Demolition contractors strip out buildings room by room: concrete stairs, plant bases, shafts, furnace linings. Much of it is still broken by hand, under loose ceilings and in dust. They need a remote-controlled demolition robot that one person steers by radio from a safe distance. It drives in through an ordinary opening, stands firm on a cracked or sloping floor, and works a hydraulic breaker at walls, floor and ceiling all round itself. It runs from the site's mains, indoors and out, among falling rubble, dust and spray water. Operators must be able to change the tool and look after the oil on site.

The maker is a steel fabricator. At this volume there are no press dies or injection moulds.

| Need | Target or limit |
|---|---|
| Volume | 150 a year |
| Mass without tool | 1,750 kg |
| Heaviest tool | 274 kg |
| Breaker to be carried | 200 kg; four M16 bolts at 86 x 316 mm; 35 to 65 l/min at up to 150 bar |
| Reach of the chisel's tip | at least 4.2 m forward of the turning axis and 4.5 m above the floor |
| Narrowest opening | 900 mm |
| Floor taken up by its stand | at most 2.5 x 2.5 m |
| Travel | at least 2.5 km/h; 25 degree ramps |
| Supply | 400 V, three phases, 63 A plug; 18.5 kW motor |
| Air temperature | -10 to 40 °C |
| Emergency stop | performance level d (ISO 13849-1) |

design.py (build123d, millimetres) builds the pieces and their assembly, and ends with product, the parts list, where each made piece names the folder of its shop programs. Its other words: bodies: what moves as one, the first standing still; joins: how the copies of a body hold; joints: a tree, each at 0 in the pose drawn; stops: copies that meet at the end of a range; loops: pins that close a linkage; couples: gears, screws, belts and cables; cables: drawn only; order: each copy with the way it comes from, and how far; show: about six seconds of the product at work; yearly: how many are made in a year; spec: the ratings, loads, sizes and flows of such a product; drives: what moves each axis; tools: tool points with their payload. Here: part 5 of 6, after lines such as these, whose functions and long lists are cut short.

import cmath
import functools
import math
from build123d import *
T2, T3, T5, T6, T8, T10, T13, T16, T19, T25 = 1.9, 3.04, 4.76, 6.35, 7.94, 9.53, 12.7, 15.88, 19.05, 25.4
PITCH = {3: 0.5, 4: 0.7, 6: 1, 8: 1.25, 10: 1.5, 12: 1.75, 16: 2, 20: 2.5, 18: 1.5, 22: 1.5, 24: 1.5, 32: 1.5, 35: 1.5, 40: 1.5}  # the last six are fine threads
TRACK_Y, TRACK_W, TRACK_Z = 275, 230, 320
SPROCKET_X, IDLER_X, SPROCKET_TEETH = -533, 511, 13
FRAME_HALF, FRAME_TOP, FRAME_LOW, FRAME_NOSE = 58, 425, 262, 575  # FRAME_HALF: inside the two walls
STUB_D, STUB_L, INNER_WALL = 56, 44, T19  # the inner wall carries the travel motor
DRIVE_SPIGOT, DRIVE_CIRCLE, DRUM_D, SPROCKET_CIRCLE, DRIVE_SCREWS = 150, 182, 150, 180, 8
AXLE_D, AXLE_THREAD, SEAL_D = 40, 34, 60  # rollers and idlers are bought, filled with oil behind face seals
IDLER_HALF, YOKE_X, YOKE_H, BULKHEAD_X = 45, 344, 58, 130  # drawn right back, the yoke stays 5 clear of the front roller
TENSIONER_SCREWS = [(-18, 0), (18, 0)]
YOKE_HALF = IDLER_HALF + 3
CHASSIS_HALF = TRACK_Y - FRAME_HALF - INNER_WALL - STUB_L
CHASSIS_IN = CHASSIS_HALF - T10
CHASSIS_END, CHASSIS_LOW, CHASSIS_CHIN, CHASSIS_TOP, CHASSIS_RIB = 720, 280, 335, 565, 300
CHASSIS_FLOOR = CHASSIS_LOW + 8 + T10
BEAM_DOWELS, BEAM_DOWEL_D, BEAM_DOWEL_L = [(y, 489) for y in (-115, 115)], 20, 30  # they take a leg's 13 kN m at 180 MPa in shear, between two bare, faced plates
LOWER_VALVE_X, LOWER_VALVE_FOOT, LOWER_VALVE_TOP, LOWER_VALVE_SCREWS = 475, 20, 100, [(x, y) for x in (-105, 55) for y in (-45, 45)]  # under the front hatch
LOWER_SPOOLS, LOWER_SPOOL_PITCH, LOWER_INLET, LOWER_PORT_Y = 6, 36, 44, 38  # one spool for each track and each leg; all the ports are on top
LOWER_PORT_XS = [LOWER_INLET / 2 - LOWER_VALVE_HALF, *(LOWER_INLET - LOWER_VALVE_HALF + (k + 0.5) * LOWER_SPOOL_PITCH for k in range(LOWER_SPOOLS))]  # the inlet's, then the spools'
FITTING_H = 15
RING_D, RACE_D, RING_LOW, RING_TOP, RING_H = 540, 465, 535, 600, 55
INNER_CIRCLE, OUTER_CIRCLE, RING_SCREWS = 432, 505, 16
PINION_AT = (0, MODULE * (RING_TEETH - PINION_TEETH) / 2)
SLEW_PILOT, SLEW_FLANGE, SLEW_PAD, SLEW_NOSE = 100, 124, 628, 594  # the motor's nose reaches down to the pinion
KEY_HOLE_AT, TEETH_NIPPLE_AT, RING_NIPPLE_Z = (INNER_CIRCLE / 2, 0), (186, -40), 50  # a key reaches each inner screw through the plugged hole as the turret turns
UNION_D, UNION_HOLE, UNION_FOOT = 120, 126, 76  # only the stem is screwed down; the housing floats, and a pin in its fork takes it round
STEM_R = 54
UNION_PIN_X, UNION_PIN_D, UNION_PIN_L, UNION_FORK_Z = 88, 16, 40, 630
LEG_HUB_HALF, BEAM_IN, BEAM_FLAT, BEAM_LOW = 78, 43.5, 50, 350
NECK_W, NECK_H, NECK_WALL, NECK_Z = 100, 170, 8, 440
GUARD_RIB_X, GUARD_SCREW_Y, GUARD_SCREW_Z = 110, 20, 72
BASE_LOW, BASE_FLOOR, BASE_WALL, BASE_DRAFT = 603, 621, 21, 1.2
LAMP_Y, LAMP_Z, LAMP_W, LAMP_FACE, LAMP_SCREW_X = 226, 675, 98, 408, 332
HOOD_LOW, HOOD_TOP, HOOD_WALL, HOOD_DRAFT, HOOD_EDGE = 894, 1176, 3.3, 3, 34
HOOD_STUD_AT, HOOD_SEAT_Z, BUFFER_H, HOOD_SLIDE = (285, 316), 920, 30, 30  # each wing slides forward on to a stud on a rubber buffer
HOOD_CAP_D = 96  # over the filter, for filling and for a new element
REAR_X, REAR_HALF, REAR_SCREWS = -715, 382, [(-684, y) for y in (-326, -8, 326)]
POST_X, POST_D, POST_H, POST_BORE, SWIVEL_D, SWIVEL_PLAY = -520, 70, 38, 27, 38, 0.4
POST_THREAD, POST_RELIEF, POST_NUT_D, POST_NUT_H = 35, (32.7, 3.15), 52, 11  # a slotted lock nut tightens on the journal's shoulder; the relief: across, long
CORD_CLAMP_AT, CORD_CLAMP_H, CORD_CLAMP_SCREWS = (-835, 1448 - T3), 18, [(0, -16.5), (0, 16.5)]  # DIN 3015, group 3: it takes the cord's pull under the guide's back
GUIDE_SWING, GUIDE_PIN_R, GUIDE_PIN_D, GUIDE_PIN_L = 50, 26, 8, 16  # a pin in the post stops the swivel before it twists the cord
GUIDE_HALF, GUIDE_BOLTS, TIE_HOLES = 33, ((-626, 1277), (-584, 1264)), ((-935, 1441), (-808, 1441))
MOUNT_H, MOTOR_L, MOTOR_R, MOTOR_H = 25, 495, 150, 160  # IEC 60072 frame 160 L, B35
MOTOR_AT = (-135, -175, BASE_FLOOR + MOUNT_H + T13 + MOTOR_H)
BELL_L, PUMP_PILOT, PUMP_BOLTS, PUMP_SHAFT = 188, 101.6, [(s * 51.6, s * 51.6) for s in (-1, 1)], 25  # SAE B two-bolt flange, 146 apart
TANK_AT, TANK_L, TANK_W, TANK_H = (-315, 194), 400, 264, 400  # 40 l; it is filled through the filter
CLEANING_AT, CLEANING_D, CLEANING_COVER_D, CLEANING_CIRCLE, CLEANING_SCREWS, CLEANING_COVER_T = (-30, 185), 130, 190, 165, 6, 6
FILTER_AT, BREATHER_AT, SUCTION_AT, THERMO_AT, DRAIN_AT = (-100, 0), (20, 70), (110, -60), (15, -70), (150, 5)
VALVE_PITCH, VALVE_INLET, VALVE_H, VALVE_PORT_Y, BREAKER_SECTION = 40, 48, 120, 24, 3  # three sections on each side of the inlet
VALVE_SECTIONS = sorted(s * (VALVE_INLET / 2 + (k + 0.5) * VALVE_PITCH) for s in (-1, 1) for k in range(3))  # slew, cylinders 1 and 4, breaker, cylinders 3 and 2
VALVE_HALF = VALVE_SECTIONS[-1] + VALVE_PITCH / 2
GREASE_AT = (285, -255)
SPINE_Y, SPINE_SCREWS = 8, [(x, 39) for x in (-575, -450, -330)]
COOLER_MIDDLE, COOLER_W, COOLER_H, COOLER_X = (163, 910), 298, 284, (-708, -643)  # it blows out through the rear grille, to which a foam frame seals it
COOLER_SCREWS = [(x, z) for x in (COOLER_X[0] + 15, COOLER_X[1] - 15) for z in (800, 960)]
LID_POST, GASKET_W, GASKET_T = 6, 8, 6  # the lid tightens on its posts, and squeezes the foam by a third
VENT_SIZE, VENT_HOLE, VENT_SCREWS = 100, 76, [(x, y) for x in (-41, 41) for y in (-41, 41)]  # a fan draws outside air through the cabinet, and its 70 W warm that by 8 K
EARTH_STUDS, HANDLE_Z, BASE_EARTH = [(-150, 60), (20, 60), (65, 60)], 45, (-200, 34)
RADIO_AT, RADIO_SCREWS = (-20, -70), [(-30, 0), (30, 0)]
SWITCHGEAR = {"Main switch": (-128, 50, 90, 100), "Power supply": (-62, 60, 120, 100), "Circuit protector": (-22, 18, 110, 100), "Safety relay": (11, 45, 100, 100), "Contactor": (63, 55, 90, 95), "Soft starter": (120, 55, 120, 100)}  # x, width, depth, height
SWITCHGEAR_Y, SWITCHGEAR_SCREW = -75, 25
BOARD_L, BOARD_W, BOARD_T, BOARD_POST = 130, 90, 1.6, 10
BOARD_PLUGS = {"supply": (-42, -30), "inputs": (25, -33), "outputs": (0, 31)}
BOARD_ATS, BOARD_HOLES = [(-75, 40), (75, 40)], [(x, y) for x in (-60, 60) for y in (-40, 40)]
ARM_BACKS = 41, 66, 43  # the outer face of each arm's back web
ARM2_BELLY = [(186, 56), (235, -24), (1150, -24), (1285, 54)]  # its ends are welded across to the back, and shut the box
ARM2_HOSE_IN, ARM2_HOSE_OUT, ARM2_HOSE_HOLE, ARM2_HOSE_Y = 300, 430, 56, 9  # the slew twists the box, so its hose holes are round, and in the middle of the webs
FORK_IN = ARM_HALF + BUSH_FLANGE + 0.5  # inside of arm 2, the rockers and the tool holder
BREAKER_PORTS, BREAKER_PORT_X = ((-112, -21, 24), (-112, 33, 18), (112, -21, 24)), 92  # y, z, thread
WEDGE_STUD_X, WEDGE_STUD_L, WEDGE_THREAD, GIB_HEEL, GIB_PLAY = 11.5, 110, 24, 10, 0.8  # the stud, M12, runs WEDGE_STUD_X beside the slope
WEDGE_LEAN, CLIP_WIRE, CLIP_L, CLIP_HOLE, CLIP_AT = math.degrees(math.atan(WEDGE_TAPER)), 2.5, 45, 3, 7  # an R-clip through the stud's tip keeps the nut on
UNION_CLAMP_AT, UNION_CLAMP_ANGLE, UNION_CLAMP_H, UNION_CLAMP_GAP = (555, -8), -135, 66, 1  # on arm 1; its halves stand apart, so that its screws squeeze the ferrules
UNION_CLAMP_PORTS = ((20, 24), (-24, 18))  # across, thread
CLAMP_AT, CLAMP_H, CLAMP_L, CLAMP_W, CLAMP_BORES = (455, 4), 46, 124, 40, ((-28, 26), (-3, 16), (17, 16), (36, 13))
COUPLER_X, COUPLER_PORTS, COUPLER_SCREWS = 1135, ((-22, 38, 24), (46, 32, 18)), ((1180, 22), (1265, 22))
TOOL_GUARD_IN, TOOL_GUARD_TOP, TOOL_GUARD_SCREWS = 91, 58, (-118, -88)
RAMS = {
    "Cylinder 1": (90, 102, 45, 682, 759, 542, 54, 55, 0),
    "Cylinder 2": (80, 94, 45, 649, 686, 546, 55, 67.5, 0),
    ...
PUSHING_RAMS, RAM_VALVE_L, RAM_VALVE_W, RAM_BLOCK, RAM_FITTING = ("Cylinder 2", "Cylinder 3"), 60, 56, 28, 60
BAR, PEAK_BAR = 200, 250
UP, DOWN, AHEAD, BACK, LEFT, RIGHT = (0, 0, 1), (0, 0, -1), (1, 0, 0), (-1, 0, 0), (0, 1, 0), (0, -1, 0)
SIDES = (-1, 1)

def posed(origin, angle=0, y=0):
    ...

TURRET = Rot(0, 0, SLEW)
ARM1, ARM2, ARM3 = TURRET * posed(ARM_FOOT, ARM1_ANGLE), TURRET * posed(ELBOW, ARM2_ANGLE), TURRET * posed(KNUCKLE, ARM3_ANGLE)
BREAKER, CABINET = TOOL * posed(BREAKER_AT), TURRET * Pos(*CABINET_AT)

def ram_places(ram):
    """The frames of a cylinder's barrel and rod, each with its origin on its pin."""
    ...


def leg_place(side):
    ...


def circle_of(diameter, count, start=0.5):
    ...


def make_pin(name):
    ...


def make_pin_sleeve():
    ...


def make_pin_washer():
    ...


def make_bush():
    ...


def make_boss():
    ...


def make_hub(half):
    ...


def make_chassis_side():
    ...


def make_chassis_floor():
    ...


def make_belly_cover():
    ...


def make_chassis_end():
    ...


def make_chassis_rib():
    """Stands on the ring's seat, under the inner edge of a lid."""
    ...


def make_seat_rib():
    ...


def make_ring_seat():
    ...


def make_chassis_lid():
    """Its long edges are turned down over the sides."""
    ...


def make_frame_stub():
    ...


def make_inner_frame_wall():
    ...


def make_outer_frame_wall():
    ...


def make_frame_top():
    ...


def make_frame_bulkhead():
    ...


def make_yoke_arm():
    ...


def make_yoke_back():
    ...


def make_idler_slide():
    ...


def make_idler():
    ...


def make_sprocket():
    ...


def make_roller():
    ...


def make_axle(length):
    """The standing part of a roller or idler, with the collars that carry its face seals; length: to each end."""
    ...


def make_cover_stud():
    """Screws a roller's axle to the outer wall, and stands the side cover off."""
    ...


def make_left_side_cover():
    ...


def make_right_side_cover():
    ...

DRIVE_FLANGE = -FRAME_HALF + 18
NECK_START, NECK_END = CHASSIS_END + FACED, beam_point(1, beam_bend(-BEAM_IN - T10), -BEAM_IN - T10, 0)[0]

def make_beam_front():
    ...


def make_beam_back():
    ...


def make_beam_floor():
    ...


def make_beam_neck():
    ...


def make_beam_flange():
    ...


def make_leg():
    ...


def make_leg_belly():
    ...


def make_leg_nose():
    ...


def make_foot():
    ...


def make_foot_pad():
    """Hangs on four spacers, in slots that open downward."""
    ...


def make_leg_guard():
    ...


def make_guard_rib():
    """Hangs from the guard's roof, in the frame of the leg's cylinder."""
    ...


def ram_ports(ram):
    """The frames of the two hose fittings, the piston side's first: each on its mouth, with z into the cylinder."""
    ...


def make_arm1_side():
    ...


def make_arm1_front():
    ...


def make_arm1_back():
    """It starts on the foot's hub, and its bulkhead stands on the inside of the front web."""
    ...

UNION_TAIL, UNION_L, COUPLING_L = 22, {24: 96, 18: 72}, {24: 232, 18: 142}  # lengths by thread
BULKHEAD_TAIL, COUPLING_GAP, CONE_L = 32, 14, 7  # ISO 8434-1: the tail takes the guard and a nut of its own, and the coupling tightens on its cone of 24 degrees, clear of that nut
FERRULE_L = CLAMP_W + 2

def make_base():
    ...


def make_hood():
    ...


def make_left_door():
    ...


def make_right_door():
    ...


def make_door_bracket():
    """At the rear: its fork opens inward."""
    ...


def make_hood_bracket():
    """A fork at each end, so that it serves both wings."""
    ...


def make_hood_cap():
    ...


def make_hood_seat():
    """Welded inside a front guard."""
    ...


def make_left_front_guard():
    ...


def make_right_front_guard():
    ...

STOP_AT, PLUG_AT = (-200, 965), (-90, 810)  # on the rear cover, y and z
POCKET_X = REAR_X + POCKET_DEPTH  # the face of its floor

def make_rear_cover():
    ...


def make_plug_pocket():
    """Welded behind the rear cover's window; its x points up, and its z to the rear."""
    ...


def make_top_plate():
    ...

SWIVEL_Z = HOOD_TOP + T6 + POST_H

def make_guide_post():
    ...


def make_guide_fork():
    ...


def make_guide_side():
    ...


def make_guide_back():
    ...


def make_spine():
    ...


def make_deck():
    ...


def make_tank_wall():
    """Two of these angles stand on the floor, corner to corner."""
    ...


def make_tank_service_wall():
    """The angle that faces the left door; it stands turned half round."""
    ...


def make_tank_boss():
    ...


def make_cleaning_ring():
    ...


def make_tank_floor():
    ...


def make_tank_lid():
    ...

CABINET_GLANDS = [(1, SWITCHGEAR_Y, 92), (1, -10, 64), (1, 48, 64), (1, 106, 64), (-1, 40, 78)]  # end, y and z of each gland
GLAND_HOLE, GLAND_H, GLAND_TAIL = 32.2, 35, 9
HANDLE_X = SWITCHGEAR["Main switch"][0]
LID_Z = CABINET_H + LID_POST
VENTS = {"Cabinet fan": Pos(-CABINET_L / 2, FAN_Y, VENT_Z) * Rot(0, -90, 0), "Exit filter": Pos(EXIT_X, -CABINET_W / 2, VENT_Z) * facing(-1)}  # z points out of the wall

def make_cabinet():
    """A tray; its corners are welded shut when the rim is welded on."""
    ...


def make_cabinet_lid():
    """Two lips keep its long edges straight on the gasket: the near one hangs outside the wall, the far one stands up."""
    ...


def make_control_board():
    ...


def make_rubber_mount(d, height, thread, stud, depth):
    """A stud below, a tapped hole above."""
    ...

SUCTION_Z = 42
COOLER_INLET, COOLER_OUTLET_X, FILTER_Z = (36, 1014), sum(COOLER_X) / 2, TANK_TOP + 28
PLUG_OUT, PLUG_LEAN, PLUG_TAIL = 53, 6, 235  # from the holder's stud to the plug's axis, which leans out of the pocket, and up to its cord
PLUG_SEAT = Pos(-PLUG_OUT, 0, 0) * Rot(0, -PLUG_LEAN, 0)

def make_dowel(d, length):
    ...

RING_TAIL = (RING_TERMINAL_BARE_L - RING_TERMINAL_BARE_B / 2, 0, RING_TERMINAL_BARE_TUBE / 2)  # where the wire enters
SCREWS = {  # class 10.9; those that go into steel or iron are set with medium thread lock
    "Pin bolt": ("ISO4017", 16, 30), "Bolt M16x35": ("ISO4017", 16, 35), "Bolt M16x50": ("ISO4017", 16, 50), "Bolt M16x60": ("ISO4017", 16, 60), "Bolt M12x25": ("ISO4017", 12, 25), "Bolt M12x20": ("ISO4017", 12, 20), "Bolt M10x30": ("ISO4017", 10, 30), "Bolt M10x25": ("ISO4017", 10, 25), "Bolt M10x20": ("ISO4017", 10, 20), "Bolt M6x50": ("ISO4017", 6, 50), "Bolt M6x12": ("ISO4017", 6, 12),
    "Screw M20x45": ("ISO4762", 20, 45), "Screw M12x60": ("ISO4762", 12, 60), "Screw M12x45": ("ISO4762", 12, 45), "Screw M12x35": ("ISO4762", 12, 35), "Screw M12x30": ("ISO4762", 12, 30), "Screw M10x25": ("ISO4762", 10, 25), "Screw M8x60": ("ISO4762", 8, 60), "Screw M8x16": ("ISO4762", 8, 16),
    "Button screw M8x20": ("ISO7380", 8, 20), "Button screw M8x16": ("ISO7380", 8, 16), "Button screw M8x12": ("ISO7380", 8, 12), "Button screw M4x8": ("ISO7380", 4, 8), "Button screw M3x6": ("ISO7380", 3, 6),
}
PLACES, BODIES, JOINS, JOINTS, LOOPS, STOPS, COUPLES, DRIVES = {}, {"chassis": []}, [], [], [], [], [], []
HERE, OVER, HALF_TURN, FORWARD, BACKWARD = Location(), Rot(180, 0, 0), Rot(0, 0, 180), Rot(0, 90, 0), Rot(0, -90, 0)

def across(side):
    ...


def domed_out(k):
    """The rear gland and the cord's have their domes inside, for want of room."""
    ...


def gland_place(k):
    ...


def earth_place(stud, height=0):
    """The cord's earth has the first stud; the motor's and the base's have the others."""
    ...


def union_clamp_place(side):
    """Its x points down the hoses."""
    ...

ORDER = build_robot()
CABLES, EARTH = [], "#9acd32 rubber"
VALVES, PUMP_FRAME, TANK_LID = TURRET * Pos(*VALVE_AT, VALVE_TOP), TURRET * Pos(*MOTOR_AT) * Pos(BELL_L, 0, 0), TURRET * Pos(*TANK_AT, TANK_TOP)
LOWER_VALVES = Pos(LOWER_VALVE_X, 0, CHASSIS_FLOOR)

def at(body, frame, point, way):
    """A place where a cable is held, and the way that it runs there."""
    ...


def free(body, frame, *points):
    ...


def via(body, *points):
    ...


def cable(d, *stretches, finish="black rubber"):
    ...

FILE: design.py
def section(k, side):
    return at("turret", VALVES, (VALVE_SECTIONS[k], side * VALVE_PORT_Y, VALVE_H + FITTING_H), UP)


def valve_port(x, z, way=LEFT):
    """On the side of the main valves that faces the girder's window."""
    return at("turret", VALVES, (x, -50, z), way)


def lower_port(k, side):
    return at("chassis", LOWER_VALVES, (LOWER_PORT_XS[k], side * LOWER_PORT_Y, LOWER_VALVE_TOP + FITTING_H), UP)


def stem_port(angle, z):
    """On the union's stem, over a hand hole."""
    return at("chassis", Rot(0, 0, angle), (STEM_R, 0, z), AHEAD)


def below(*points):
    return free("chassis", HERE, *points)


def coil(side):
    return at("turret", VALVES, (VALVE_SECTIONS[0], side * 80, 104), DOWN)


def ram_port(ram, k):
    return at(f"{ram.lower()} barrel", TURRET * ram_places(ram)[0] * ram_ports(ram)[k], (0, 0, 0), UP)


def line_union(side, k, upper=False):
    y, d = UNION_CLAMP_PORTS[k]
    return at("arm 1", ARM1 * union_clamp_place(side), (CLAMP_W / 2 + (-FERRULE_L if upper else UNION_L[d]), y, UNION_CLAMP_H / 2), BACK)


def clamped(side, k):
    z, y = CLAMP_BORES[k][0], CLAMP_H / 2
    return [station for x in (-22, 22) for station in at("arm 2", ARM2 * posed(CLAMP_AT), (x, side * (FORK_IN + T10 + y), z), AHEAD)]


def through_arm2(side):
    """Straight from the hole in arm 2's back to the one in its belly."""
    holes = [Vector(x, side * ARM2_HOSE_Y, z) for x, z in ((ARM2_HOSE_IN, ARM_BACKS[1] - T6 / 2), (ARM2_HOSE_OUT, ARM2_BELLY[1][1] + T6 / 2))]
    return [station for hole in holes for station in at("arm 2", ARM2, hole, tuple((holes[1] - holes[0]).normalized()))]


def coupler(side, k, upper=False):
    z, y, d = COUPLER_PORTS[k]
    return at("arm 2", ARM2, (COUPLER_X + (COUPLING_GAP + COUPLING_L[d] if upper else -UNION_L[d]), side * (FORK_IN + T10 + y), z), AHEAD)


def breaker_port(k):
    y, z, d = BREAKER_PORTS[k]
    return at("tool", BREAKER, (BREAKER_PORT_X - UNION_L[d], y, z), AHEAD)


def plug(board, name, x=0, way=UP):
    return at("turret", CABINET * Pos(*BOARD_ATS[board]) * Pos(*BOARD_PLUGS[name]), (x, 0, BOARD_POST + BOARD_T + 12), way)


def terminal(name, side, x=0, way=UP):
    middle, _, depth, height = SWITCHGEAR[name]
    return at("turret", CABINET, (middle + x, SWITCHGEAR_Y + side * (depth / 2 - 9), T2 + height - 25), way)


def gland(k, y=0, z=0):
    """Straight through a gland, out of the cabinet."""
    ends = (-GLAND_TAIL, GLAND_H) if domed_out(k) else (GLAND_H, -GLAND_TAIL)
    return [station for along in ends for station in at("turret", CABINET * gland_place(k), (-z, y, along), UP if domed_out(k) else DOWN)]


def earth_ring(k):
    return at("turret", CABINET * earth_place(k), RING_TAIL, AHEAD)


def reverse(stretch):
    return [(body, point, -way) for body, point, way in reversed(stretch)]


def on_turret(point, way):
    return at("turret", TURRET, point, way)


# Oil: tank, pump, valves, cooler, filter, tank
cable(44, at("turret", TANK_LID * Pos(*SUCTION_AT), (0, -50, SUCTION_Z), RIGHT), via("turret", (-191, -40, 1088), (-116, -161, 1082), (47, -212, 1080), (153, -194, 1021)), at("turret", PUMP_FRAME, (150, 0, 80), DOWN))
cable(24, at("turret", PUMP_FRAME, (150, 0, -70), DOWN), via("turret", (201, -138, 673), (199, -6, 647)), valve_port(18, 18))
cable(26, at("turret", VALVES, (-VALVE_HALF, 30, 50), BACK), via("turret", (-15, 234, 728), (-67, 174, 798), (-88, 74, 900), (-188, 26, 989), (-356, 38, 1025)), on_turret((COOLER_X[1] + 15, *COOLER_INLET), BACK))
cable(26, on_turret((COOLER_X[1], TANK_AT[1], FILTER_Z), AHEAD), at("turret", TANK_LID * Pos(*FILTER_AT), (-70, 0, 28), AHEAD))

# The load signal, from the lower valves through the union and the main valves to the pump's regulator
cable(10, lower_port(0, 0), below((328, 0, 466), (228, 0, 423), (161, 0, 380)), reverse(stem_port(0, 372)))
cable(10, on_turret((48, 0, 668), UP), via("turret", (81, 4, 714), (138, 29, 709), (168, 80, 682)), valve_port(-37, 46))
cable(10, valve_port(52, 14, RIGHT), via("turret", (233, 97, 660), (230, -99, 651), (211, -214, 691)), at("turret", PUMP_FRAME, (150, -85, -22), UP))

# Case drains, past cooler and filter to the tank: the pump's, and the travel motors' from the union
cable(16, at("turret", PUMP_FRAME, (88, 0, 72), UP), via("turret", (63, -167, 996), (-109, -93, 981), (-65, 73, 933), (-37, 177, 1036)), at("turret", TANK_LID * Pos(*DRAIN_AT), (50, 0, 34), BACK))
cable(10, on_turret((-48, 0, 668), UP), via("turret", (-100, 23, 818), (-144, -19, 929), (-158, 51, 1104)), at("turret", TANK_LID * Pos(*DRAIN_AT), (0, -30, 34), LEFT))

# Slew motor, rotary union and cylinders 1 to 3
cable(13, section(0, -1), via("turret", (106, 222, 875), (13, 246, 949)), at("turret", TURRET * Pos(*PINION_AT, SLEW_PAD), (-20, 44, 230), DOWN))
cable(13, section(0, 1), via("turret", (79, 246, 889), (28, 238, 914)), at("turret", TURRET * Pos(*PINION_AT, SLEW_PAD), (-18, 68, 230), DOWN))
cable(16, valve_port(-54, 16, RIGHT), via("turret", (155, 60, 668), (146, 45, 665)), on_turret((UNION_D / 2 - 2, 18, 657), BACK))
cable(16, valve_port(-20, 16, RIGHT), via("turret", (183, 75, 665), (144, 5, 658)), on_turret((UNION_D / 2 - 2, -18, 657), BACK))
cable(16, section(1, -1), via("turret", (113, 206, 880), (75, 173, 941), (43, 116, 941)), ram_port("Cylinder 1", 0))
cable(16, section(1, 1), via("turret", (115, 246, 890), (80, 205, 975), (45, 125, 975)), ram_port("Cylinder 1", 1))
cable(16, section(5, -1), via("turret", (302, 146, 872), (290, 118, 874), (282, 0, 756), (332, -12, 703)), via("arm 1", (451, -2, 691), (500, -1, 731)), ram_port("Cylinder 2", 0))
cable(16, section(5, 1), via("turret", (270, 193, 878), (221, 89, 838), (263, -12, 754), (356, -23, 707)), via("arm 1", (450, 18, 706), (503, 38, 758), (509, 34, 901), (504, 11, 1067)), ram_port("Cylinder 2", 1))
cable(16, section(4, -1), via("turret", (302, 184, 865), (386, 126, 900), (492, 100, 878)), via("arm 1", (610, 108, 920), (622, 111, 1055), (480, 153, 1169), (291, 150, 1260), (150, 119, 1448), (87, 107, 1682), (189, 63, 1868)), through_arm2(-1), ram_port("Cylinder 3", 0))
cable(16, section(4, 1), via("turret", (295, 227, 920), (364, 165, 972), (493, 122, 893)), via("arm 1", (599, 127, 931), (606, 127, 1044), (471, 170, 1157), (292, 168, 1262), (137, 132, 1449), (73, 119, 1684), (186, 84, 1877)), through_arm2(1), via("arm 2", (757, 30, 2074), (855, 18, 2150)), ram_port("Cylinder 3", 1))

# Along the right of the arm: oil and paste for the breaker, and cylinder 4
cable(26, section(BREAKER_SECTION, -1), via("turret", (217, 201, 952), (93, 196, 1076), (-141, 149, 1139), (-246, -1, 1148), (-129, -145, 1138), (169, -143, 1052), (298, -128, 947), (391, -124, 873), (510, -125, 843), (647, -126, 894), (721, -125, 1017)), via("arm 1", (690, -122, 1143), (580, -112, 1200)), line_union(-1, 0))
cable(26, line_union(-1, 0, True), via("arm 1", (213, -115, 1435), (144, -122, 1578)), via("arm 2", (200, -121, 1705), (380, -108, 1811)), clamped(-1, 0), via("arm 2", (790, -108, 2135)), coupler(-1, 0))
cable(26, coupler(-1, 0, True), via("arm 2", (1313, -128, 2680)), via("arm 3", (1368, -137, 2775), (1442, -134, 2829), (1547, -130, 2835), (1666, -129, 2788), (1817, -131, 2676)), via("tool", (1943, -133, 2545), (2047, -124, 2415)), breaker_port(0))
cable(13, at("turret", TURRET * Pos(*GREASE_AT, BASE_FLOOR), (0, 0, 222), UP), via("turret", (295, -221, 920), (341, -165, 938), (411, -141, 905), (500, -145, 895), (590, -148, 940), (625, -140, 1040)), via("arm 1", (560, -115, 1140), (450, -109, 1195)), line_union(-1, 1))
cable(13, line_union(-1, 1, True), via("arm 1", (205, -135, 1430), (160, -146, 1585)), via("arm 2", (225, -141, 1720), (382, -136, 1843)), clamped(-1, 3), via("arm 2", (766, -133, 2193)), coupler(-1, 1))
cable(13, coupler(-1, 1, True), via("arm 2", (1248, -130, 2647)), via("arm 3", (1399, -169, 2678), (1540, -125, 2728), (1669, -113, 2723), (1813, -107, 2670)), via("tool", (1991, -115, 2536), (2109, -156, 2374)), breaker_port(1))
cable(16, section(2, -1), via("turret", (136, 199, 918), (41, 204, 1038), (-131, 140, 1117), (-192, -25, 1130), (-115, -109, 1115), (149, -126, 1007), (277, -110, 927), (386, -100, 869), (497, -100, 850), (615, -100, 904), (659, -100, 1022)), via("arm 1", (605, -87, 1118), (476, -81, 1179), (286, -89, 1253), (159, -101, 1422), (115, -102, 1582)), via("arm 2", (171, -109, 1721), (371, -93, 1832)), clamped(-1, 1), via("arm 2", (777, -95, 2168), (958, -94, 2417), (1034, -73, 2585)), via("arm 3", (1152, -79, 2688), (1288, -103, 2700), (1447, -115, 2630)), ram_port("Cylinder 4", 0))
cable(16, section(2, 1), via("turret", (133, 257, 940), (10, 261, 1090), (-188, 177, 1139), (-238, -38, 1120), (-133, -120, 1110), (83, -129, 976), (212, -106, 895), (289, -89, 904), (340, -78, 963)), via("arm 1", (307, -89, 1132), (243, -110, 1288), (151, -126, 1429), (106, -124, 1584)), via("arm 2", (158, -112, 1733), (361, -97, 1852)), clamped(-1, 2), via("arm 2", (757, -105, 2195), (934, -88, 2442), (1031, -79, 2611)), via("arm 3", (1153, -102, 2722), (1297, -149, 2722), (1455, -136, 2609)), ram_port("Cylinder 4", 1))

# Along the left of the arm: the breaker's return, and a drain line for other tools
cable(26, section(BREAKER_SECTION, 1), via("turret", (303, 200, 910), (376, 155, 911), (484, 117, 851), (583, 114, 846), (673, 131, 944)), via("arm 1", (646, 129, 1071), (543, 115, 1161)), line_union(1, 0))
cable(26, line_union(1, 0, True), via("arm 1", (211, 122, 1428), (177, 133, 1590)), via("arm 2", (235, 128, 1705), (390, 109, 1806)), clamped(1, 0), via("arm 2", (790, 108, 2135)), coupler(1, 0))
cable(26, coupler(1, 0, True), via("arm 2", (1355, 149, 2693)), via("arm 3", (1497, 295, 2714), (1686, 405, 2616), (1871, 301, 2500)), via("tool", (1980, 193, 2428)), breaker_port(2))  # as long as the pressure hose; its slack hangs out to the side
cable(13, at("turret", TANK_LID * Pos(*FILTER_AT), (45, 0, 28), AHEAD), via("turret", (-211, 219, 1079), (9, 248, 1054), (235, 211, 996), (373, 163, 932), (498, 150, 901), (598, 155, 951)), via("arm 1", (620, 153, 1079), (528, 132, 1205)), line_union(1, 1))
cable(13, line_union(1, 1, True), via("arm 1", (230, 146, 1440), (160, 156, 1590)), via("arm 2", (210, 148, 1730), (385, 122, 1840)), clamped(1, 3), via("arm 2", (770, 112, 2190)), coupler(1, 1))


def lower_hoses(side):
    """From the lower valves to the union and to one side's travel motor, tensioner and outriggers, and the motor's case drain to the union."""
    line = lambda *points: below(*((x, side * y, z) for x, y, z in points))
    held = lambda x, y, z, way: at("chassis", HERE, (x, side * y, z), way)
    motor = lambda dx, z: held(SPROCKET_X + dx, TRACK_Y - 108, z, across(side))
    cable(16, stem_port(35 * side, 340), line((138, 70, 335), (172, 73, 358), (250, 50, 477), (305, 41, 488)), reverse(lower_port(0, side)))
    cable(10, stem_port(180 - 30 * side, 404), line((-130, 54, 404), (-290, 69, 402), (-471, 88, 387)), motor(0, 376))
    cable(16, lower_port(1, side), line((372, 64, 479), (313, 91, 481), (193, 81, 347), (16, 91, 308), (-281, 95, 353), (-467, 81, 340)), motor(17, 342))
    cable(16, lower_port(2, side), line((395, 75, 493), (287, 113, 457), (195, 100, 384), (19, 98, 355), (-286, 64, 360), (-478, 62, 350)), motor(-17, 342))
    bulkhead = held(20, CHASSIS_IN - 10, 385, across(side)) + held(20, CHASSIS_HALF + STUB_L + INNER_WALL, 385, across(side)) + line((47, 265, 396), (110, 278, 405)) + held(BULKHEAD_X + 25, TRACK_Y, TRACK_Z + 48, (0.3, 0, -1))
    cable(8, lower_port(1 + (side > 0), 0), line((374, 16, 479), (290, 24, 462), (199, 38, 406), (69, 73, 385)), bulkhead)
    to_legs = {
        (HALF_TURN, 0): lower_port(3, side) + line((429, 56, 502), (295, 78, 478), (197, 89, 400), (14, 86, 399), (-200, 86, 387), (-480, 21, 407)),
        (HALF_TURN, 1): lower_port(4, side) + line((460, 40, 515), (299, 56, 494), (195, 81, 420), (15, 83, 419), (-200, 81, 418), (-480, 24, 434)),
        (HERE, 0): lower_port(5, side) + line((580, 25, 459), (636, 9, 457)),
        (HERE, 1): lower_port(6, side) + line((606, 32, 451), (642, 20, 463)),
    }
    for (end, k), start in to_legs.items():
        ahead, name, level = *((1, "front") if end is HERE else (-1, "rear")), NECK_Z - 12 + 22 * k
        leg = end * leg_place(side * ahead)
        slot = [station for x, rise in ((CHASSIS_END - 20, 0), (NECK_END - 25, 8)) for station in held(ahead * x, 8, level + rise, (ahead, 0, 0))]
        over = line((ahead * (884 + 28 * (1 - k)), 14, 520), (ahead * (886 + 28 * (1 - k)), 30, 610), (ahead * (887 + 28 * (1 - k)), 90, 664))
        port = ram_ports("Leg cylinder")[(side * ahead > 0) == k]
        cable(12, start, slot, over, at(f"{name} {'left' if side > 0 else 'right'} leg barrel", leg * ram_places("Leg cylinder")[0] * port, (0, 0, 0), UP))


lower_hoses(-1)
lower_hoses(1)

# Supply rails:
#   400 V, three phases and earth, 35 A: plug (63 A) - cord (5G6) - guide and post - main switch (40 A) - contactor - soft starter - motor (4G6, with a pair for the thermistors)
#   earth: the cord's core on a stud of its own; from two more to the motor's cable and to the base
#   24 V, 20 A, from the power supply behind the main switch, goes only to the circuit protector, whose four channels limit their current and trip:
#     8 A - safety relay's contact 1 (10 A) - board 1 (7.3 A at most, with one coil of each spool on)
#     6 A - contact 2 - board 2 (3.5 A at most)
#     6 A - contact 3 - slip ring (10 A) - lower valves (5 A at most)
#     2 A - the safety relay itself; from its terminals the radio and the cabinet's fan (0.2 A), and through contact 4 the contactor's coil
#   5 V, 0.2 A, made on each control board for its processor and CAN transceiver
# CAN: board 1 - link - board 2, which are its two ends; short branches go from board 2 to the radio and, through the slip ring, to the lower valves
# Drivers and inputs:
#   pump motor: soft starter, through the motor cable; its thermistors go to the starter in the same cable
#   slew, cylinders 1 to 4, breaker: 12 coils of 0.8 A; outputs 1 to 8 of board 2 and 1 to 4 of board 1, through the two valve looms;
#     each coil lies between two switches, its current is held by a shunt, and its voltage is read back
#   lamps (1.5 A), cooler's fan (3 A), paste pump (0.8 A), starter's run input: outputs 5 to 8 of board 1, each by its own cable
#   tracks and outriggers: the CAN node of the lower valves (12 coils of 0.8 A, six at a time at most), fed with 24 V and CAN through the slip ring
#   brakes of the slew and travel motors: spring-applied, released by their motor's oil; the cylinders have load-holding valves
#   pressure and oil sensors: inputs of board 2
# Safe stop: the stop button and the radio's two stop contacts lie in series in both channels of the safety relay. The console's stop, a lost link or the button
#   drops the contactor and takes the 24 V from both boards and every coil. The relay closes again only on the radio's reset contact, and only if the contactor's
#   mirror contact shows it open; the boards then start with all outputs off.
cable(20, at("turret", TURRET * Pos(POCKET_X, *PLUG_AT) * PLUG_SEAT, (0, 0, PLUG_TAIL), UP), via("turret", (-815, -97, 1167)), via("cable guide", (-936, -27, 1351)), [station for x in (-15, 15) for station in at("cable guide", TURRET * posed(CORD_CLAMP_AT), (x, 0, -CORD_CLAMP_H), AHEAD)], via("cable guide", (-762, 0, 1414), (-659, -2, 1340), (-587, -4, 1309)), on_turret((POST_X + 2, 2, SWIVEL_Z), (0, -0.06, -1)), on_turret((POST_X, -3.5, HOOD_TOP + T6), (0, -0.3, -1)), reverse(gland(5)), on_turret((-586, -24, 1024), (-1, -0.35, -0.1)), via("turret", (-636, -91, 1029)), at("turret", CABINET, (HANDLE_X - 10, SWITCHGEAR_Y + 45, 50), (0.3, -1, 0.15)), finish="#4b4c4e rubber")
cable(5, earth_ring(0), via("turret", (-555, -24, 1071), (-560, -85, 1108), (-604, -155, 1121)), terminal("Main switch", 1, -18, DOWN), finish=EARTH)
cable(5, earth_ring(1), via("turret", (-397, -60, 1086), (-384, -105, 1105)), terminal("Soft starter", 1, -18, DOWN), finish=EARTH)
cable(5, earth_ring(2), via("turret", (-345, -34, 1036), (-337, -135, 1049)), gland(1, 4, -5), via("turret", (-198, -115, 1035), (-172, -12, 968), (-146, 30, 733)), at("turret", TURRET * Pos(*BASE_EARTH, BASE_FLOOR), RING_TAIL, BACK), finish=EARTH)
cable(16, at("turret", CABINET, (SWITCHGEAR["Soft starter"][0] + 27, SWITCHGEAR_Y, CABINET_GLANDS[0][2]), AHEAD), gland(0), at("turret", TURRET * Pos(*MOTOR_AT), (-50, -44, 192), DOWN))
cable(8, terminal("Main switch", -1), via("turret", (-550, -254, 1121), (-485, -253, 1124)), terminal("Contactor", -1, 21, DOWN))
cable(8, terminal("Contactor", 1, -18), via("turret", (-393, -176, 1111)), terminal("Soft starter", 1, 0, DOWN))
cable(5, terminal("Main switch", 1, 10), via("turret", (-578, -162, 1131)), terminal("Power supply", 1, -15, DOWN))
cable(6, terminal("Power supply", 1, -6), via("turret", (-517, -170, 1099)), terminal("Circuit protector", 1, 6, DOWN))
for k in range(4):  # one wire for each channel
    cable(3, terminal("Circuit protector", -1, 6 - 4 * k), via("turret", (-478, -262.5, 1085.5 + 4 * k)), terminal("Safety relay", -1, 4 * k - 1, DOWN))
cable(3, terminal("Safety relay", -1, -12), via("turret", (-484, -276, 1090), (-585, -284, 1098), (-636, -265, 1090)), at("turret", CABINET * VENTS["Cabinet fan"], (18, -22, 0), UP))
cable(4, terminal("Safety relay", -1, 19.5), via("turret", (-426, -261, 1091)), terminal("Contactor", -1, 8, DOWN))
cable(4, terminal("Contactor", -1, 13), via("turret", (-427, -258, 1095)), terminal("Safety relay", -1, 15, DOWN))
cable(6, terminal("Safety relay", 1, -16), via("turret", (-533, -159, 1114), (-586, -138, 1068)), plug(0, "supply", -3, DOWN))
cable(6, terminal("Safety relay", 1, 5.5), via("turret", (-452, -141, 1129), (-407, -135, 1099)), plug(1, "supply", -5, DOWN))
cable(4, plug(0, "inputs", -5), via("turret", (-495, -130, 1062), (-410, -130, 1060)), plug(1, "inputs", -5, DOWN))
cable(4, plug(0, "outputs", 28), via("turret", (-494, -70, 1081), (-397, -128, 1121)), terminal("Soft starter", 1, 18, DOWN))
cable(10, plug(1, "outputs"), via("turret", (-368, -47, 1068)), gland(3, -5, 3), via("turret", (-184, -7, 1055), (-107, 50, 1040), (-55, 227, 976), (48, 300, 847)), coil(1))
cable(8, plug(0, "outputs", -20), via("turret", (-536, -49, 1078)), gland(3, 6, -3), via("turret", (-174, 0, 1033), (-97, 59, 1003), (-5, 110, 927), (64, 134, 834)), coil(-1))
cable(6, plug(0, "outputs", 4), via("turret", (-527, -78, 1069)), gland(2, 6, 4), via("turret", (-215, -43, 1058), (-124, 26, 938), (-73, 161, 768), (-15, 239, 687), (82, 283, 652), (239, 250, 645), (302, 242, 645)), at("turret", TURRET * Pos(LAMP_FACE, LAMP_Y, LAMP_Z), (-48, 22, -30), AHEAD))
cable(6, plug(0, "outputs", 12), via("turret", (-506, -73, 1086)), gland(1, -4.5, 4), via("turret", (-193, -181, 1059), (-74, -253, 996), (37, -301, 858), (156, -309, 752), (266, -315, 699), (305, -301, 688), (314, -295, 686)), at("turret", TURRET * Pos(LAMP_FACE, -LAMP_Y, LAMP_Z), (-48, -28, 0), AHEAD))
cable(6, plug(0, "outputs", 20), via("turret", (-491, -83, 1073)), gland(1, 4.5, 4), via("turret", (-194, -147, 1054), (-74, -283, 973), (70, -305, 760)), at("turret", TURRET * Pos(*GREASE_AT, BASE_FLOOR), (-30, -15, 50), AHEAD))
cable(6, terminal("Safety relay", 1, 12), via("turret", (-421, -149, 1111), (-349, -101, 1077)), gland(2, -5, 4), via("turret", (-163, -60, 1009), (-116, -25, 936), (-40, -11, 811)), on_turret((0, -6, 690), DOWN))
cable(4, plug(1, "supply", 6), via("turret", (-392, -110, 1058)), gland(2, -7.5, -2.5), via("turret", (-169, -52, 1002), (-122, -14, 932), (-44, 0, 808)), on_turret((0, 6, 690), DOWN))
cable(8, stem_port(0, 410), below((195, 14, 385), (266, 31, 360), (312, 59, 353)), at("chassis", LOWER_VALVES, (LOWER_PORT_XS[0] - 14, 70, 55), AHEAD))
cable(5, plug(1, "inputs", 5), via("turret", (-356, -119, 1048)), gland(2, -1, -7), via("turret", (-166, -42, 1027), (-104, 42, 981), (-31, 227, 889), (113, 339, 738), (176, 342, 707)), at("turret", VALVES, (0, 80, 40), RIGHT))
cable(5, plug(1, "inputs", 15), via("turret", (-340, -59, 1087)), gland(3, 2, 8), via("turret", (-233, 36, 1111), (-268, 88, 1122)), at("turret", TANK_LID * Pos(*THERMO_AT), (0, 0, 30), DOWN))
cable(5, plug(1, "inputs", -14), via("turret", (-363, -151, 1059)), gland(1, -4, -5), via("turret", (-234, -137, 1127), (-303, -163, 1160), (-400, -191, 1150)), at("turret", CABINET * Pos(*RADIO_AT, LID_Z + T2), (45, 12, 12), BACK))
cable(6, terminal("Safety relay", 1, 18.5), via("turret", (-411, -151, 1106), (-328, -94, 1058)), gland(2, 6.5, -3.5), via("turret", (-210, -116, 1116), (-287, -148, 1157), (-391, -182, 1151)), at("turret", CABINET * Pos(*RADIO_AT, LID_Z + T2), (45, 23, 12), BACK))
cable(8, plug(0, "outputs", -4), via("turret", (-568, -84, 1055)), gland(4, 5), via("turret", (-703, -24, 1081), (-691, 5, 1084), (-619, 101, 1065), (-596, 148, 1014)), on_turret((COOLER_X[1] + 46, COOLER_MIDDLE[0], COOLER_MIDDLE[1] + 40), DOWN))
cable(6, terminal("Safety relay", 1, -8), via("turret", (-521, -148, 1114), (-562, -123, 1098)), gland(4, -5), via("turret", (-699, -171, 1012), (-623, -128, 977), (-594, -161, 975)), on_turret((REAR_X + 47, *STOP_AT), BACK))

# The cord that is lashed to the guide's tip
for y, z, tilt in ((-4, 1455, 0), (-10, 1464, 1), (0, 1473, -1), (-6, 1482, 2)):
    hank = TURRET * Pos(-835, y, z) * Rot(0, tilt / 2, tilt)
    ends = [at("cable guide", hank, (x, v, 0), way) for x, v, way in ((140, 0, LEFT), (106, 34, BACK), (-118, 34, BACK), (-152, 0, RIGHT), (-118, -34, AHEAD), (106, -34, AHEAD), (140, -1, LEFT))]
    cable(7, *ends, finish="#f07a1e rubber" if tilt != 2 else "black rubber")
for x, z in TIE_HOLES:
    loop = [(0, z, RIGHT), (-GUIDE_HALF, z, RIGHT), (-51, 1468, UP), (-39, 1490, LEFT), (26, 1490, LEFT), (44, 1456, DOWN), (GUIDE_HALF, z, RIGHT), (1, z, RIGHT)]
    cable(3, *(at("cable guide", TURRET, (x, y, height), way) for y, height, way in loop), finish="black plastic")


# ---------------------------------------------------------------- Pieces

S235, S355, C45, CRMO, WEAR = "mild steel S235", "structural steel S355", "steel C45", "alloy steel 42CrMo4", "wear steel 450 HB"
ORANGE, GREY, PALE, BLACK, YELLOW, SILVER = "#e8560f paint", "#45474a paint", "#6d6c6e paint", "#1d1e20 paint", "#f5d81c paint", "#cfd0d2 paint"
ZINC, STEEL, DARK_STEEL = "zinc steel", "steel", "blackened steel"

MADE = [  # material, finish, pieces
    (S355, GREY, "Chassis floor, Chassis side, Chassis end, Chassis rib, Seat rib, Ring seat, Frame stub"),
    (S355, GREY, "Beam flange, Beam neck, Beam back, Beam floor, Beam front, Leg hub, Leg boss, Leg, Leg belly, Leg nose, Foot, Leg guard, Guard rib"),
    (S355, BLACK, "Inner frame wall, Outer frame wall, Frame top, Frame bulkhead, Yoke back, Yoke arm, Spine, Motor rail, Hose horn"),
    (S355, ORANGE, "Arm 1 side, Arm 1 back, Arm 1 front, Arm 2 side, Arm 2 back, Arm 2 belly, Arm 3 side, Arm 3 back, Arm 3 belly, Arm hub, Arm boss"),
    (S355, ORANGE, "Rocker, Link tube, Holder side, Holder web, Holder ramp, Trunnion"),
    (S355, GREY, "Adapter plate, Adapter hook, Adapter lug"),
    (S235, GREY, "Chassis lid, Belly cover, Tool guard, Rear cover, Plug pocket, Door lug, Hood seat, Left front guard, Right front guard, Top plate, Guide post, Guide fork, Guide side, Guide back"),
    (S235, PALE, "Left side cover, Right side cover, Cabinet, Cabinet rim, Cabinet lid"),
    (S235, BLACK, "Tank floor, Tank wall, Tank service wall, Tank boss, Cleaning ring, Tank lid, Spine stay, Deck, Left coupler guard, Right coupler guard, Clamp plate"),
    (S235, ZINC, "Door bracket, Door hook, Hood bracket, Door stud, Door collar, Pad spacer, Hood spacer"),
    (C45, ZINC, "Pin sleeve, Cover stud"),
    (CRMO, DARK_STEEL, "Short pin, Arm pin, Fork pin, Leg pin, Long pin, Rocker pin, Tool pin"),
    (WEAR, BLACK, "Sprocket"),
    (WEAR, DARK_STEEL, "Wedge, Gib, Pin washer, Idler slide"),
    ("phosphor bronze", "phosphor bronze", "Bush"),
    ("ductile iron", GREY, "Base"),
    ("ASA", "#e8560f plastic", "Hood, Left door, Right door"),
    ("rubber NR", "black rubber", "Foot pad"),
    ("aluminium 6061-T6", BLACK, "Union saddle, Union clamp"),
    ("acetal (POM)", "black plastic", "Hose clamp"),
    ("FR4", "green plastic", "Control board"),
]


def folder(name):
    return "boss" if name in ("Arm boss", "Leg boss") else name.lower().replace(" ", "_")


def thread(d, start, end, male=False):
    return {"male": male, "d": d, "pitch": PITCH[d], "from": list(start), "to": list(end)}


def upright(d, points, start, end):
    return [thread(d, (x, y, start), (x, y, end)) for x, y in points]


def stud(d, length, start=0):
    return [thread(d, (0, 0, start), (0, 0, start - length), True)]


def bought(name, finish, kilograms, threads=(), material="steel"):
    return {"bought": name, "finish": finish, "material": material, "grams": round(kilograms * 1000), **({"threads": threads} if threads else {})}


def wheel_unit(piece, name, wheel_kg, axle_kg, length):
    ends = [thread(16, (0, 0, s * length), (0, 0, s * (length - AXLE_THREAD))) for s in SIDES]
    return {piece: bought(name, BLACK, wheel_kg), f"{piece} axle": bought(name, BLACK, axle_kg, ends)}


def cylinder(ram, barrel_kg, rod_kg, barrel_threads=(), rod_threads=()):
    bore, _, rod, _, _, stroke, *_ = RAMS[ram]
    name = f"hydraulic cylinder {bore}/{rod} x {stroke}, {PEAK_BAR} bar, with {'load-holding valve on the piston side' if ram in PUSHING_RAMS else 'double load-holding valve, piped to both chambers'}"
    return {f"{ram} barrel": bought(name, SILVER, barrel_kg, barrel_threads), f"{ram} rod": bought(name, "chrome", rod_kg, rod_threads)}


TRAVEL_DRIVE = "hydraulic travel motor with planetary gearbox and brake, 1.5 kN m"
SLEW_RING = "ball slewing ring 540 x 65, 78 inner teeth of module 5, sealed"
SLEW_MOTOR = "orbital hydraulic swing motor 250 cm3 with spring brake and a pinion shaft (13 teeth, module 5) on taper roller bearings, 30 kN radial"
ROTARY_UNION = "rotary union, 4 ways (pressure, return, load signal, drain), with torque fork and 6-way slip ring for 10 A"
MOTOR = "induction motor 400 V 18.5 kW 1470 rpm, IEC 160 L B35, shaft 42 x 110, with thermistors"
PUMP = "axial piston pump 45 cm3, load sensing, with power limiter, 250 bar, SAE B"
HAMMER = "hydraulic breaker (percussion cylinder with valve and accumulator), 200 kg, 35 to 65 l/min, tool 65"
PLUG = "mains plug IEC 60309, 400 V 63 A, 3P+N+E, with cord grip and parking socket"
LAMP = "LED work lamp 24 V 18 W"
PLASTIC, ALUMINIUM = "PA6", "aluminium"

BOUGHT = {
    "Track": bought("rubber track 230 x 72 x 42", "black rubber", 52, material="rubber"),
    **wheel_unit("Roller", "track roller 130 for rubber tracks, hardened, oil-filled, with face seals and axle", 4.7, 1.3, FRAME_HALF),
    **wheel_unit("Idler", "track idler 280 for rubber tracks, hardened, oil-filled, with face seals and axle", 10.3, 1.1, YOKE_HALF),
    "Travel motor": bought(TRAVEL_DRIVE, BLACK, 15, upright(12, circle_of(DRIVE_CIRCLE, DRIVE_SCREWS), -FRAME_HALF, DRIVE_FLANGE)),
    "Travel hub": bought(TRAVEL_DRIVE, BLACK, 10, upright(12, circle_of(SPROCKET_CIRCLE, DRIVE_SCREWS), -T19 / 2, -T19 / 2 - 18)),
    "Track tensioner": bought("hydraulic track tensioner 50 x 50 with gas spring", BLACK, 3, [thread(12, (0, y, z), (22, y, z)) for y, z in TENSIONER_SCREWS] + [thread(12, (YOKE_X - BULKHEAD_X, 0, 0), (YOKE_X - BULKHEAD_X - 22, 0, 0))]),
    "Lower valves": bought("valve block for 2 tracks and 4 outriggers, 6 spools, 12 coils 24 V 0.8 A, with CAN node", BLACK, 25, upright(10, LOWER_VALVE_SCREWS, 0, LOWER_VALVE_FOOT)),
    **cylinder("Leg cylinder", 8.5, 7, [thread(10, (GUARD_RIB_X, s * GUARD_SCREW_Y, GUARD_SCREW_Z), (GUARD_RIB_X + 20, s * GUARD_SCREW_Y, GUARD_SCREW_Z)) for s in SIDES]),
    **cylinder("Cylinder 1", 15.5, 12),
    **cylinder("Cylinder 2", 14.5, 12),
    **cylinder("Cylinder 3", 14, 9.8),
    **cylinder("Cylinder 4", 13, 10, rod_threads=upright(8, [(x, 0) for x in TOOL_GUARD_SCREWS], TOOL_GUARD_TOP - T3, 43)),
    "Slew inner ring": bought(SLEW_RING, DARK_STEEL, 21),
    "Slew outer ring": bought(SLEW_RING, DARK_STEEL, 23, upright(12, circle_of(OUTER_CIRCLE, RING_SCREWS), RING_TOP - RING_LOW, RING_TOP - RING_LOW - 28) + [thread(6, (0, s * RING_D / 2, RING_NIPPLE_Z), (0, s * (RING_D / 2 - 9), RING_NIPPLE_Z)) for s in SIDES]),
    "Slew motor": bought(SLEW_MOTOR, BLACK, 13),
    "Slew shaft": bought(SLEW_MOTOR, STEEL, 4),
    "Union stem": bought(ROTARY_UNION, ZINC, 13, upright(10, circle_of(UNION_FOOT, 4), CHASSIS_FLOOR, CHASSIS_FLOOR + 22)),
    "Union housing": bought(ROTARY_UNION, BLACK, 11),
    "Motor": bought(MOTOR, "#35506e paint", 78),
    "Motor rotor": bought(MOTOR, STEEL, 34),
    "Coupling": bought("jaw coupling 42 / 25, keyed, 325 N m", STEEL, 3.5),
    "Bell housing": bought(f"bell housing 350 x {BELL_L} for SAE B", BLACK, 4.5, [thread(12, (BELL_L, y, z), (BELL_L - 20, y, z)) for y, z in PUMP_BOLTS], ALUMINIUM),
    "Pump": bought(PUMP, BLACK, 15),
    "Pump shaft": bought(PUMP, STEEL, 4),
    "Motor mount": bought(f"rubber mount 50 x {MOUNT_H}, M10 stud and thread", "black rubber", 0.15, stud(10, 15) + upright(10, [(0, 0)], MOUNT_H, MOUNT_H - 14)),
    "Hood buffer": bought(f"rubber mount 30 x {BUFFER_H}, M8 stud and thread", "black rubber", 0.055, stud(8, 20) + upright(8, [(0, 0)], BUFFER_H, BUFFER_H - 8)),
    "Hood cap": bought(f"blanking grommet for a hole of {HOOD_CAP_D}, EPDM", "black rubber", 0.03, material="rubber EPDM"),
    "Main valves": bought("proportional valve block, load sensing, 6 sections 40 wide, 12 coils 24 V 0.8 A, reliefs 250 bar and 150 bar for the tool", BLACK, 27, [thread(18, (0, 50, 40), (0, 34, 40))]),
    "Pressure sensor": bought("pressure sensor 400 bar, 4 to 20 mA, M18 x 1.5", STEEL, 0.1, stud(18, 12)),
    "Oil sensor": bought("oil temperature and level sensor, 4 to 20 mA, M18 x 1.5", STEEL, 0.2, stud(18, 12)),
    "Return filter": bought("tank-top return filter 10 um, 90 l/min", ALUMINIUM, 1.8, material=ALUMINIUM),
    "Breather": bought("tank breather M24 x 1.5", "black plastic", 0.1, stud(24, 14), PLASTIC),
    "Cleaning cover": bought(f"tank cleaning cover {CLEANING_COVER_D}, cast aluminium, with NBR seal", ALUMINIUM, 0.65, material=ALUMINIUM),
    "Sight glass": bought("oil sight glass M24 x 1.5 with NBR seal", ALUMINIUM, 0.03, stud(24, 11), ALUMINIUM),
    "Suction pipe": bought("suction pipe 38 x 2 with flanged elbow and O-ring", ZINC, 1.4),
    "Drain pipe": bought("dip pipe with swivel tee and O-ring, M24 x 1.5", ZINC, 0.7, stud(24, 12)),
    "Glide": bought("screw-on glide 40, nylon, with M8 insert", "black plastic", 0.025, upright(8, [(0, 0)], 0, -10), PLASTIC),
    "Oil cooler": bought("oil cooler 8 kW with guarded fan 24 V 72 W", BLACK, 9, [thread(8, (x, SPINE_Y + T6, z), (x, SPINE_Y + T6 + 14, z)) for x, z in COOLER_SCREWS], ALUMINIUM),
    "Grease pump": bought("chisel paste pump 24 V 20 W", "black plastic", 2, material=PLASTIC),
    "Work lamp": bought(LAMP, BLACK, 0.6, material=ALUMINIUM),
    "Lamp lens": bought(LAMP, "#f6f8e4 plastic", 0.05, material="PC"),
    **{name: bought(what, "light grey plastic", kg, upright(4, [(0, s * SWITCHGEAR_SCREW) for s in SIDES], 0, 9), PLASTIC) for name, what, kg in (
        ("Main switch", "main switch with motor circuit breaker 400 V 40 A", 0.5), ("Contactor", "contactor 400 V 40 A, coil 24 V, with mirror contact", 0.9), ("Soft starter", "soft starter 400 V 18.5 kW, with phase-sequence monitor", 1.2),
        ("Power supply", "power supply 400 V to 24 V 20 A, fused", 1.3), ("Circuit protector", "electronic circuit breaker 24 V, four channels of 8, 6, 6 and 2 A", 0.15),
        ("Safety relay", "safety relay 24 V, two channels, monitored reset and feedback loop, 4 contacts of 10 A", 0.35))},
    "Radio": bought("safety radio receiver 24 V, Bluetooth, with CAN, two stop contacts (PL d), a reset contact and aerial", "black plastic", 0.3, upright(4, RADIO_SCREWS, 0, 9), PLASTIC),
    "Cabinet fan": bought("filter fan 24 V 4 W, 20 m3/h, IP54", "light grey plastic", 0.25, upright(4, VENT_SCREWS, 0, 9), PLASTIC),
    "Exit filter": bought("exit filter for a cabinet, IP54", "light grey plastic", 0.07, upright(4, VENT_SCREWS, 0, 9), PLASTIC),
    "Stop button": bought("emergency stop button 22 mm, 2 NC contacts", "red plastic", 0.08, stud(22, 13), PLASTIC),
    "Stop button nut": bought("panel nut M22 x 1.5", "black plastic", 0.005, upright(22, [(0, 0)], 0, 6), PLASTIC),
    "Mains plug": bought(PLUG, "red plastic", 0.7, material=PLASTIC),
    "Plug holder": bought(PLUG, "black plastic", 0.3, [thread(40, (0, 0, 0), (14, 0, 0), True)], PLASTIC),
    "Post nut": bought(f"self-locking slotted nut M{POST_THREAD} x 1.5", ZINC, 0.08, upright(POST_THREAD, [(0, 0)], 0, POST_NUT_H)),
    **{name: bought("ribbed clamp DIN 3015, group 3, for 20, with cover plate", "black plastic", kg, material=PLASTIC) for name, kg in (("Cord clamp", 0.015), ("Cord clamp cap", 0.05))},
    "Holder nut": bought("panel nut M40 x 1.5", "black plastic", 0.01, upright(40, [(0, 0)], 0, 6), PLASTIC),
    "Switch handle": bought("lockable rotary handle for a main switch, 22 mm, with shaft", "red plastic", 0.05, stud(22, 10), PLASTIC),
    "Handle nut": bought("panel nut M22 x 1.5", "black plastic", 0.005, upright(22, [(0, 0)], 0, 6), PLASTIC),
    "Cable gland": bought("cable gland M32 x 1.5, nylon, IP68, with a seal insert for its cables", "black plastic", 0.032, stud(32, GLAND_TAIL), PLASTIC),
    "Gland nut": bought("locknut M32 x 1.5, nylon", "black plastic", 0.005, upright(32, [(0, 0)], 0, 7), PLASTIC),
    **{name: bought("self-adhesive foam gasket 8 x 6, closed-cell EPDM", "black rubber", 0.008, material="foam") for name in ("Cabinet gasket", "Cooler seal")},
    "Earth stud": {"bought": "STUD M6x16"},
    "Ring terminal": {"bought": "bare ring terminal 6 mm2, M6", "material": "copper, tinned", "finish": "tin", "grams": 2.1},
    "Nut M6": {"bought": "ISO4032 M6"},
    "Wedge stud": bought(f"stud bolt DIN 976 M12 x {WEDGE_STUD_L}, class 10.9, with a cotter hole", DARK_STEEL, 0.082, stud(12, WEDGE_STUD_L)),
    "Wedge nut": bought("all-metal lock nut ISO 7042 M12, class 10", ZINC, 0.016, upright(12, [(0, 0)], 0, 13.3)),
    "Wedge clip": bought(f"R-clip {CLIP_WIRE} mm, for 9 to 13 mm pin, DIN11024, zinc-plated", ZINC, 0.004, material="spring steel") | {"flexible": True},
    "Beam dowel": bought(f"hardened dowel pin {BEAM_DOWEL_D} m6 x {BEAM_DOWEL_L}", STEEL, 0.073),
    "Nut M16": {"bought": "ISO4032 M16"},
    "Washer M16": {"bought": "ISO7089 M16"},
    "Lid post": {"bought": f"STANDOFF M4x{LID_POST}"},
    "Guide pin": {"bought": f"ISO2338 {GUIDE_PIN_D}x{GUIDE_PIN_L}"},
    "Union pin": {"bought": f"ISO2338 {UNION_PIN_D}x{UNION_PIN_L}"},
    "Screw plug": bought("screw plug DIN 908 M24 x 1.5 with seal", ZINC, 0.059, stud(24, 14)),
    "Nut M8": {"bought": "ISO4032 M8"},
    "Standoff": {"bought": f"STANDOFF M3x{BOARD_POST}"},
    "Grease nipple": bought("grease nipple DIN 71412 A M6", ZINC, 0.003, stud(6, 5.5)),
    **{f"Hose union M{d}": bought(f"stud union M{d} x 1.5 with shoulder seal and ferrule", ZINC, kg, stud(d, UNION_TAIL)) for d, kg in ((24, 0.35), (18, 0.16))},
    **{f"Line union M{d}": bought(f"straight hose union ISO 8434-1 M{d} x 1.5 with two ferrules", ZINC, kg) for d, kg in ((24, 0.55), (18, 0.3))},
    **{f"Bulkhead union M{d}": bought(f"bulkhead union ISO 8434-1 M{d} x 1.5, 24 degree cone, with ferrule", ZINC, kg, stud(d, BULKHEAD_TAIL)) for d, kg in ((24, 0.38), (18, 0.18))},
    **{f"Union nut M{d}": bought(f"bulkhead nut M{d} x 1.5", ZINC, 0.013, upright(d, [(0, 0)], 0, 6)) for d in UNION_L},
    **{f"Quick coupling M{d}": bought(f"flat-face quick coupling ISO 16028, M{d} x 1.5 with sealing cone and O-ring, with ferrule", ZINC, kg, upright(d, [(0, 0)], 0, BULKHEAD_TAIL - COUPLING_GAP + 1)) for d, kg in ((24, 1.4), (18, 0.6))},
    "Breaker body": bought(HAMMER, YELLOW, 169, [thread(d, (BREAKER_PORT_X, y, z), (BREAKER_PORT_X + UNION_TAIL + 2, y, z)) for y, z, d in BREAKER_PORTS]),
    "Breaker accumulator": bought(HAMMER, GREY, 2.5),
    "Breaker piston": bought(HAMMER, STEEL, 8.8),
    "Breaker bush": bought(HAMMER, GREY, 3.3),
    "Chisel": bought(HAMMER, DARK_STEEL, 15),
    "Chisel retainer": bought(HAMMER, DARK_STEEL, 0.7),
    **{name: {"bought": f"{kind} M{d}x{length}"} for name, (kind, d, length) in SCREWS.items()},
}

PIECES = {name: {"folder": folder(name), "material": material, "finish": finish} for material, finish, names in MADE for name in names.split(", ")} | BOUGHT


def copies(name, piece):
    return [place * piece for place in PLACES[name]]


if __name__ == "__main__":
    assembly = Compound(children=[
        *copies("Chassis floor", make_chassis_floor()),  # Chassis floor
        *copies("Chassis side", make_chassis_side()),  # Chassis side
        *copies("Chassis end", make_chassis_end()),  # Chassis end
        *copies("Chassis rib", make_chassis_rib()),  # Chassis rib
        *copies("Seat rib", make_seat_rib()),  # Seat rib
        *copies("Ring seat", make_ring_seat()),  # Ring seat
        *copies("Frame stub", make_frame_stub()),  # Frame stub
        *copies("Chassis lid", make_chassis_lid()),  # Chassis lid
        *copies("Belly cover", make_belly_cover()),  # Belly cover
        *copies("Beam dowel", make_dowel(BEAM_DOWEL_D, BEAM_DOWEL_L)),  # Beam dowel
        *copies("Inner frame wall", make_inner_frame_wall()),  # Inner frame wall
        *copies("Outer frame wall", make_outer_frame_wall()),  # Outer frame wall
        *copies("Frame top", make_frame_top()),  # Frame top
        *copies("Frame bulkhead", make_frame_bulkhead()),  # Frame bulkhead
        *copies("Yoke back", make_yoke_back()),  # Yoke back
        *copies("Yoke arm", make_yoke_arm()),  # Yoke arm
        *copies("Idler", make_idler()),  # Idler
        *copies("Idler axle", make_axle(YOKE_HALF)),  # Idler axle
        *copies("Idler slide", make_idler_slide()),  # Idler slide
        *copies("Roller", make_roller()),  # Roller
        *copies("Roller axle", make_axle(FRAME_HALF)),  # Roller axle
        *copies("Cover stud", make_cover_stud()),  # Cover stud
        *copies("Sprocket", make_sprocket()),  # Sprocket
        *copies("Left side cover", make_left_side_cover()),  # Left side cover
        *copies("Right side cover", make_right_side_cover()),  # Right side cover
        *copies("Beam flange", make_beam_flange()),  # Beam flange
        *copies("Beam neck", make_beam_neck()),  # Beam neck
        *copies("Beam back", make_beam_back()),  # Beam back
        *copies("Beam floor", make_beam_floor()),  # Beam floor
        *copies("Beam front", make_beam_front()),  # Beam front
        *copies("Leg hub", make_hub(LEG_HUB_HALF)),  # Leg hub
        *copies("Leg boss", make_boss()),  # Leg boss
        *copies("Leg", make_leg()),  # Leg
        *copies("Leg belly", make_leg_belly()),  # Leg belly

        *copies("Leg nose", make_leg_nose()),  # Leg nose
        *copies("Foot", make_foot()),  # Foot
        *copies("Foot pad", make_foot_pad()),  # Foot pad
        *copies("Leg guard", make_leg_guard()),  # Leg guard
        *copies("Guard rib", make_guard_rib()),  # Guard rib
        *copies("Short pin", make_pin("Short pin")),  # Short pin
        *copies("Arm pin", make_pin("Arm pin")),  # Arm pin
        *copies("Fork pin", make_pin("Fork pin")),  # Fork pin
        *copies("Leg pin", make_pin("Leg pin")),  # Leg pin
        *copies("Long pin", make_pin("Long pin")),  # Long pin
        *copies("Rocker pin", make_pin("Rocker pin")),  # Rocker pin
        *copies("Tool pin", make_pin("Tool pin")),  # Tool pin
        *copies("Pin sleeve", make_pin_sleeve()),  # Pin sleeve
        *copies("Pin washer", make_pin_washer()),  # Pin washer
        *copies("Bush", make_bush()),  # Bush
        *copies("Base", make_base()),  # Base
        *copies("Tank floor", make_tank_floor()),  # Tank floor
        *copies("Tank wall", make_tank_wall()),  # Tank wall
        *copies("Tank service wall", make_tank_service_wall()),  # Tank service wall
        *copies("Tank boss", make_tank_boss()),  # Tank boss
        *copies("Cleaning ring", make_cleaning_ring()),  # Cleaning ring
        *copies("Tank lid", make_tank_lid()),  # Tank lid
        *copies("Spine", make_spine()),  # Spine
        *copies("Deck", make_deck()),  # Deck
        *copies("Cabinet", make_cabinet()),  # Cabinet
        *copies("Cabinet lid", make_cabinet_lid()),  # Cabinet lid
        *copies("Control board", make_control_board()),  # Control board
        *copies("Rear cover", make_rear_cover()),  # Rear cover
        *copies("Plug pocket", make_plug_pocket()),  # Plug pocket
        *copies("Left front guard", make_left_front_guard()),  # Left front guard
        *copies("Right front guard", make_right_front_guard()),  # Right front guard
        *copies("Left door", make_left_door()),  # Left door
        *copies("Right door", make_right_door()),  # Right door
        *copies("Door bracket", make_door_bracket()),  # Door bracket
        *copies("Hood", make_hood()),  # Hood
        *copies("Hood seat", make_hood_seat()),  # Hood seat
        *copies("Hood bracket", make_hood_bracket()),  # Hood bracket
        *copies("Hood buffer", make_rubber_mount(30, BUFFER_H, 8, 20, 8)),  # Hood buffer
        *copies("Hood cap", make_hood_cap()),  # Hood cap
        *copies("Top plate", make_top_plate()),  # Top plate
        *copies("Guide post", make_guide_post()),  # Guide post
        *copies("Guide fork", make_guide_fork()),  # Guide fork
        *copies("Guide side", make_guide_side()),  # Guide side
        *copies("Guide back", make_guide_back()),  # Guide back
        *copies("Arm 1 side", make_arm1_side()),  # Arm 1 side
        *copies("Arm 1 back", make_arm1_back()),  # Arm 1 back
        *copies("Arm 1 front", make_arm1_front()),  # Arm 1 front
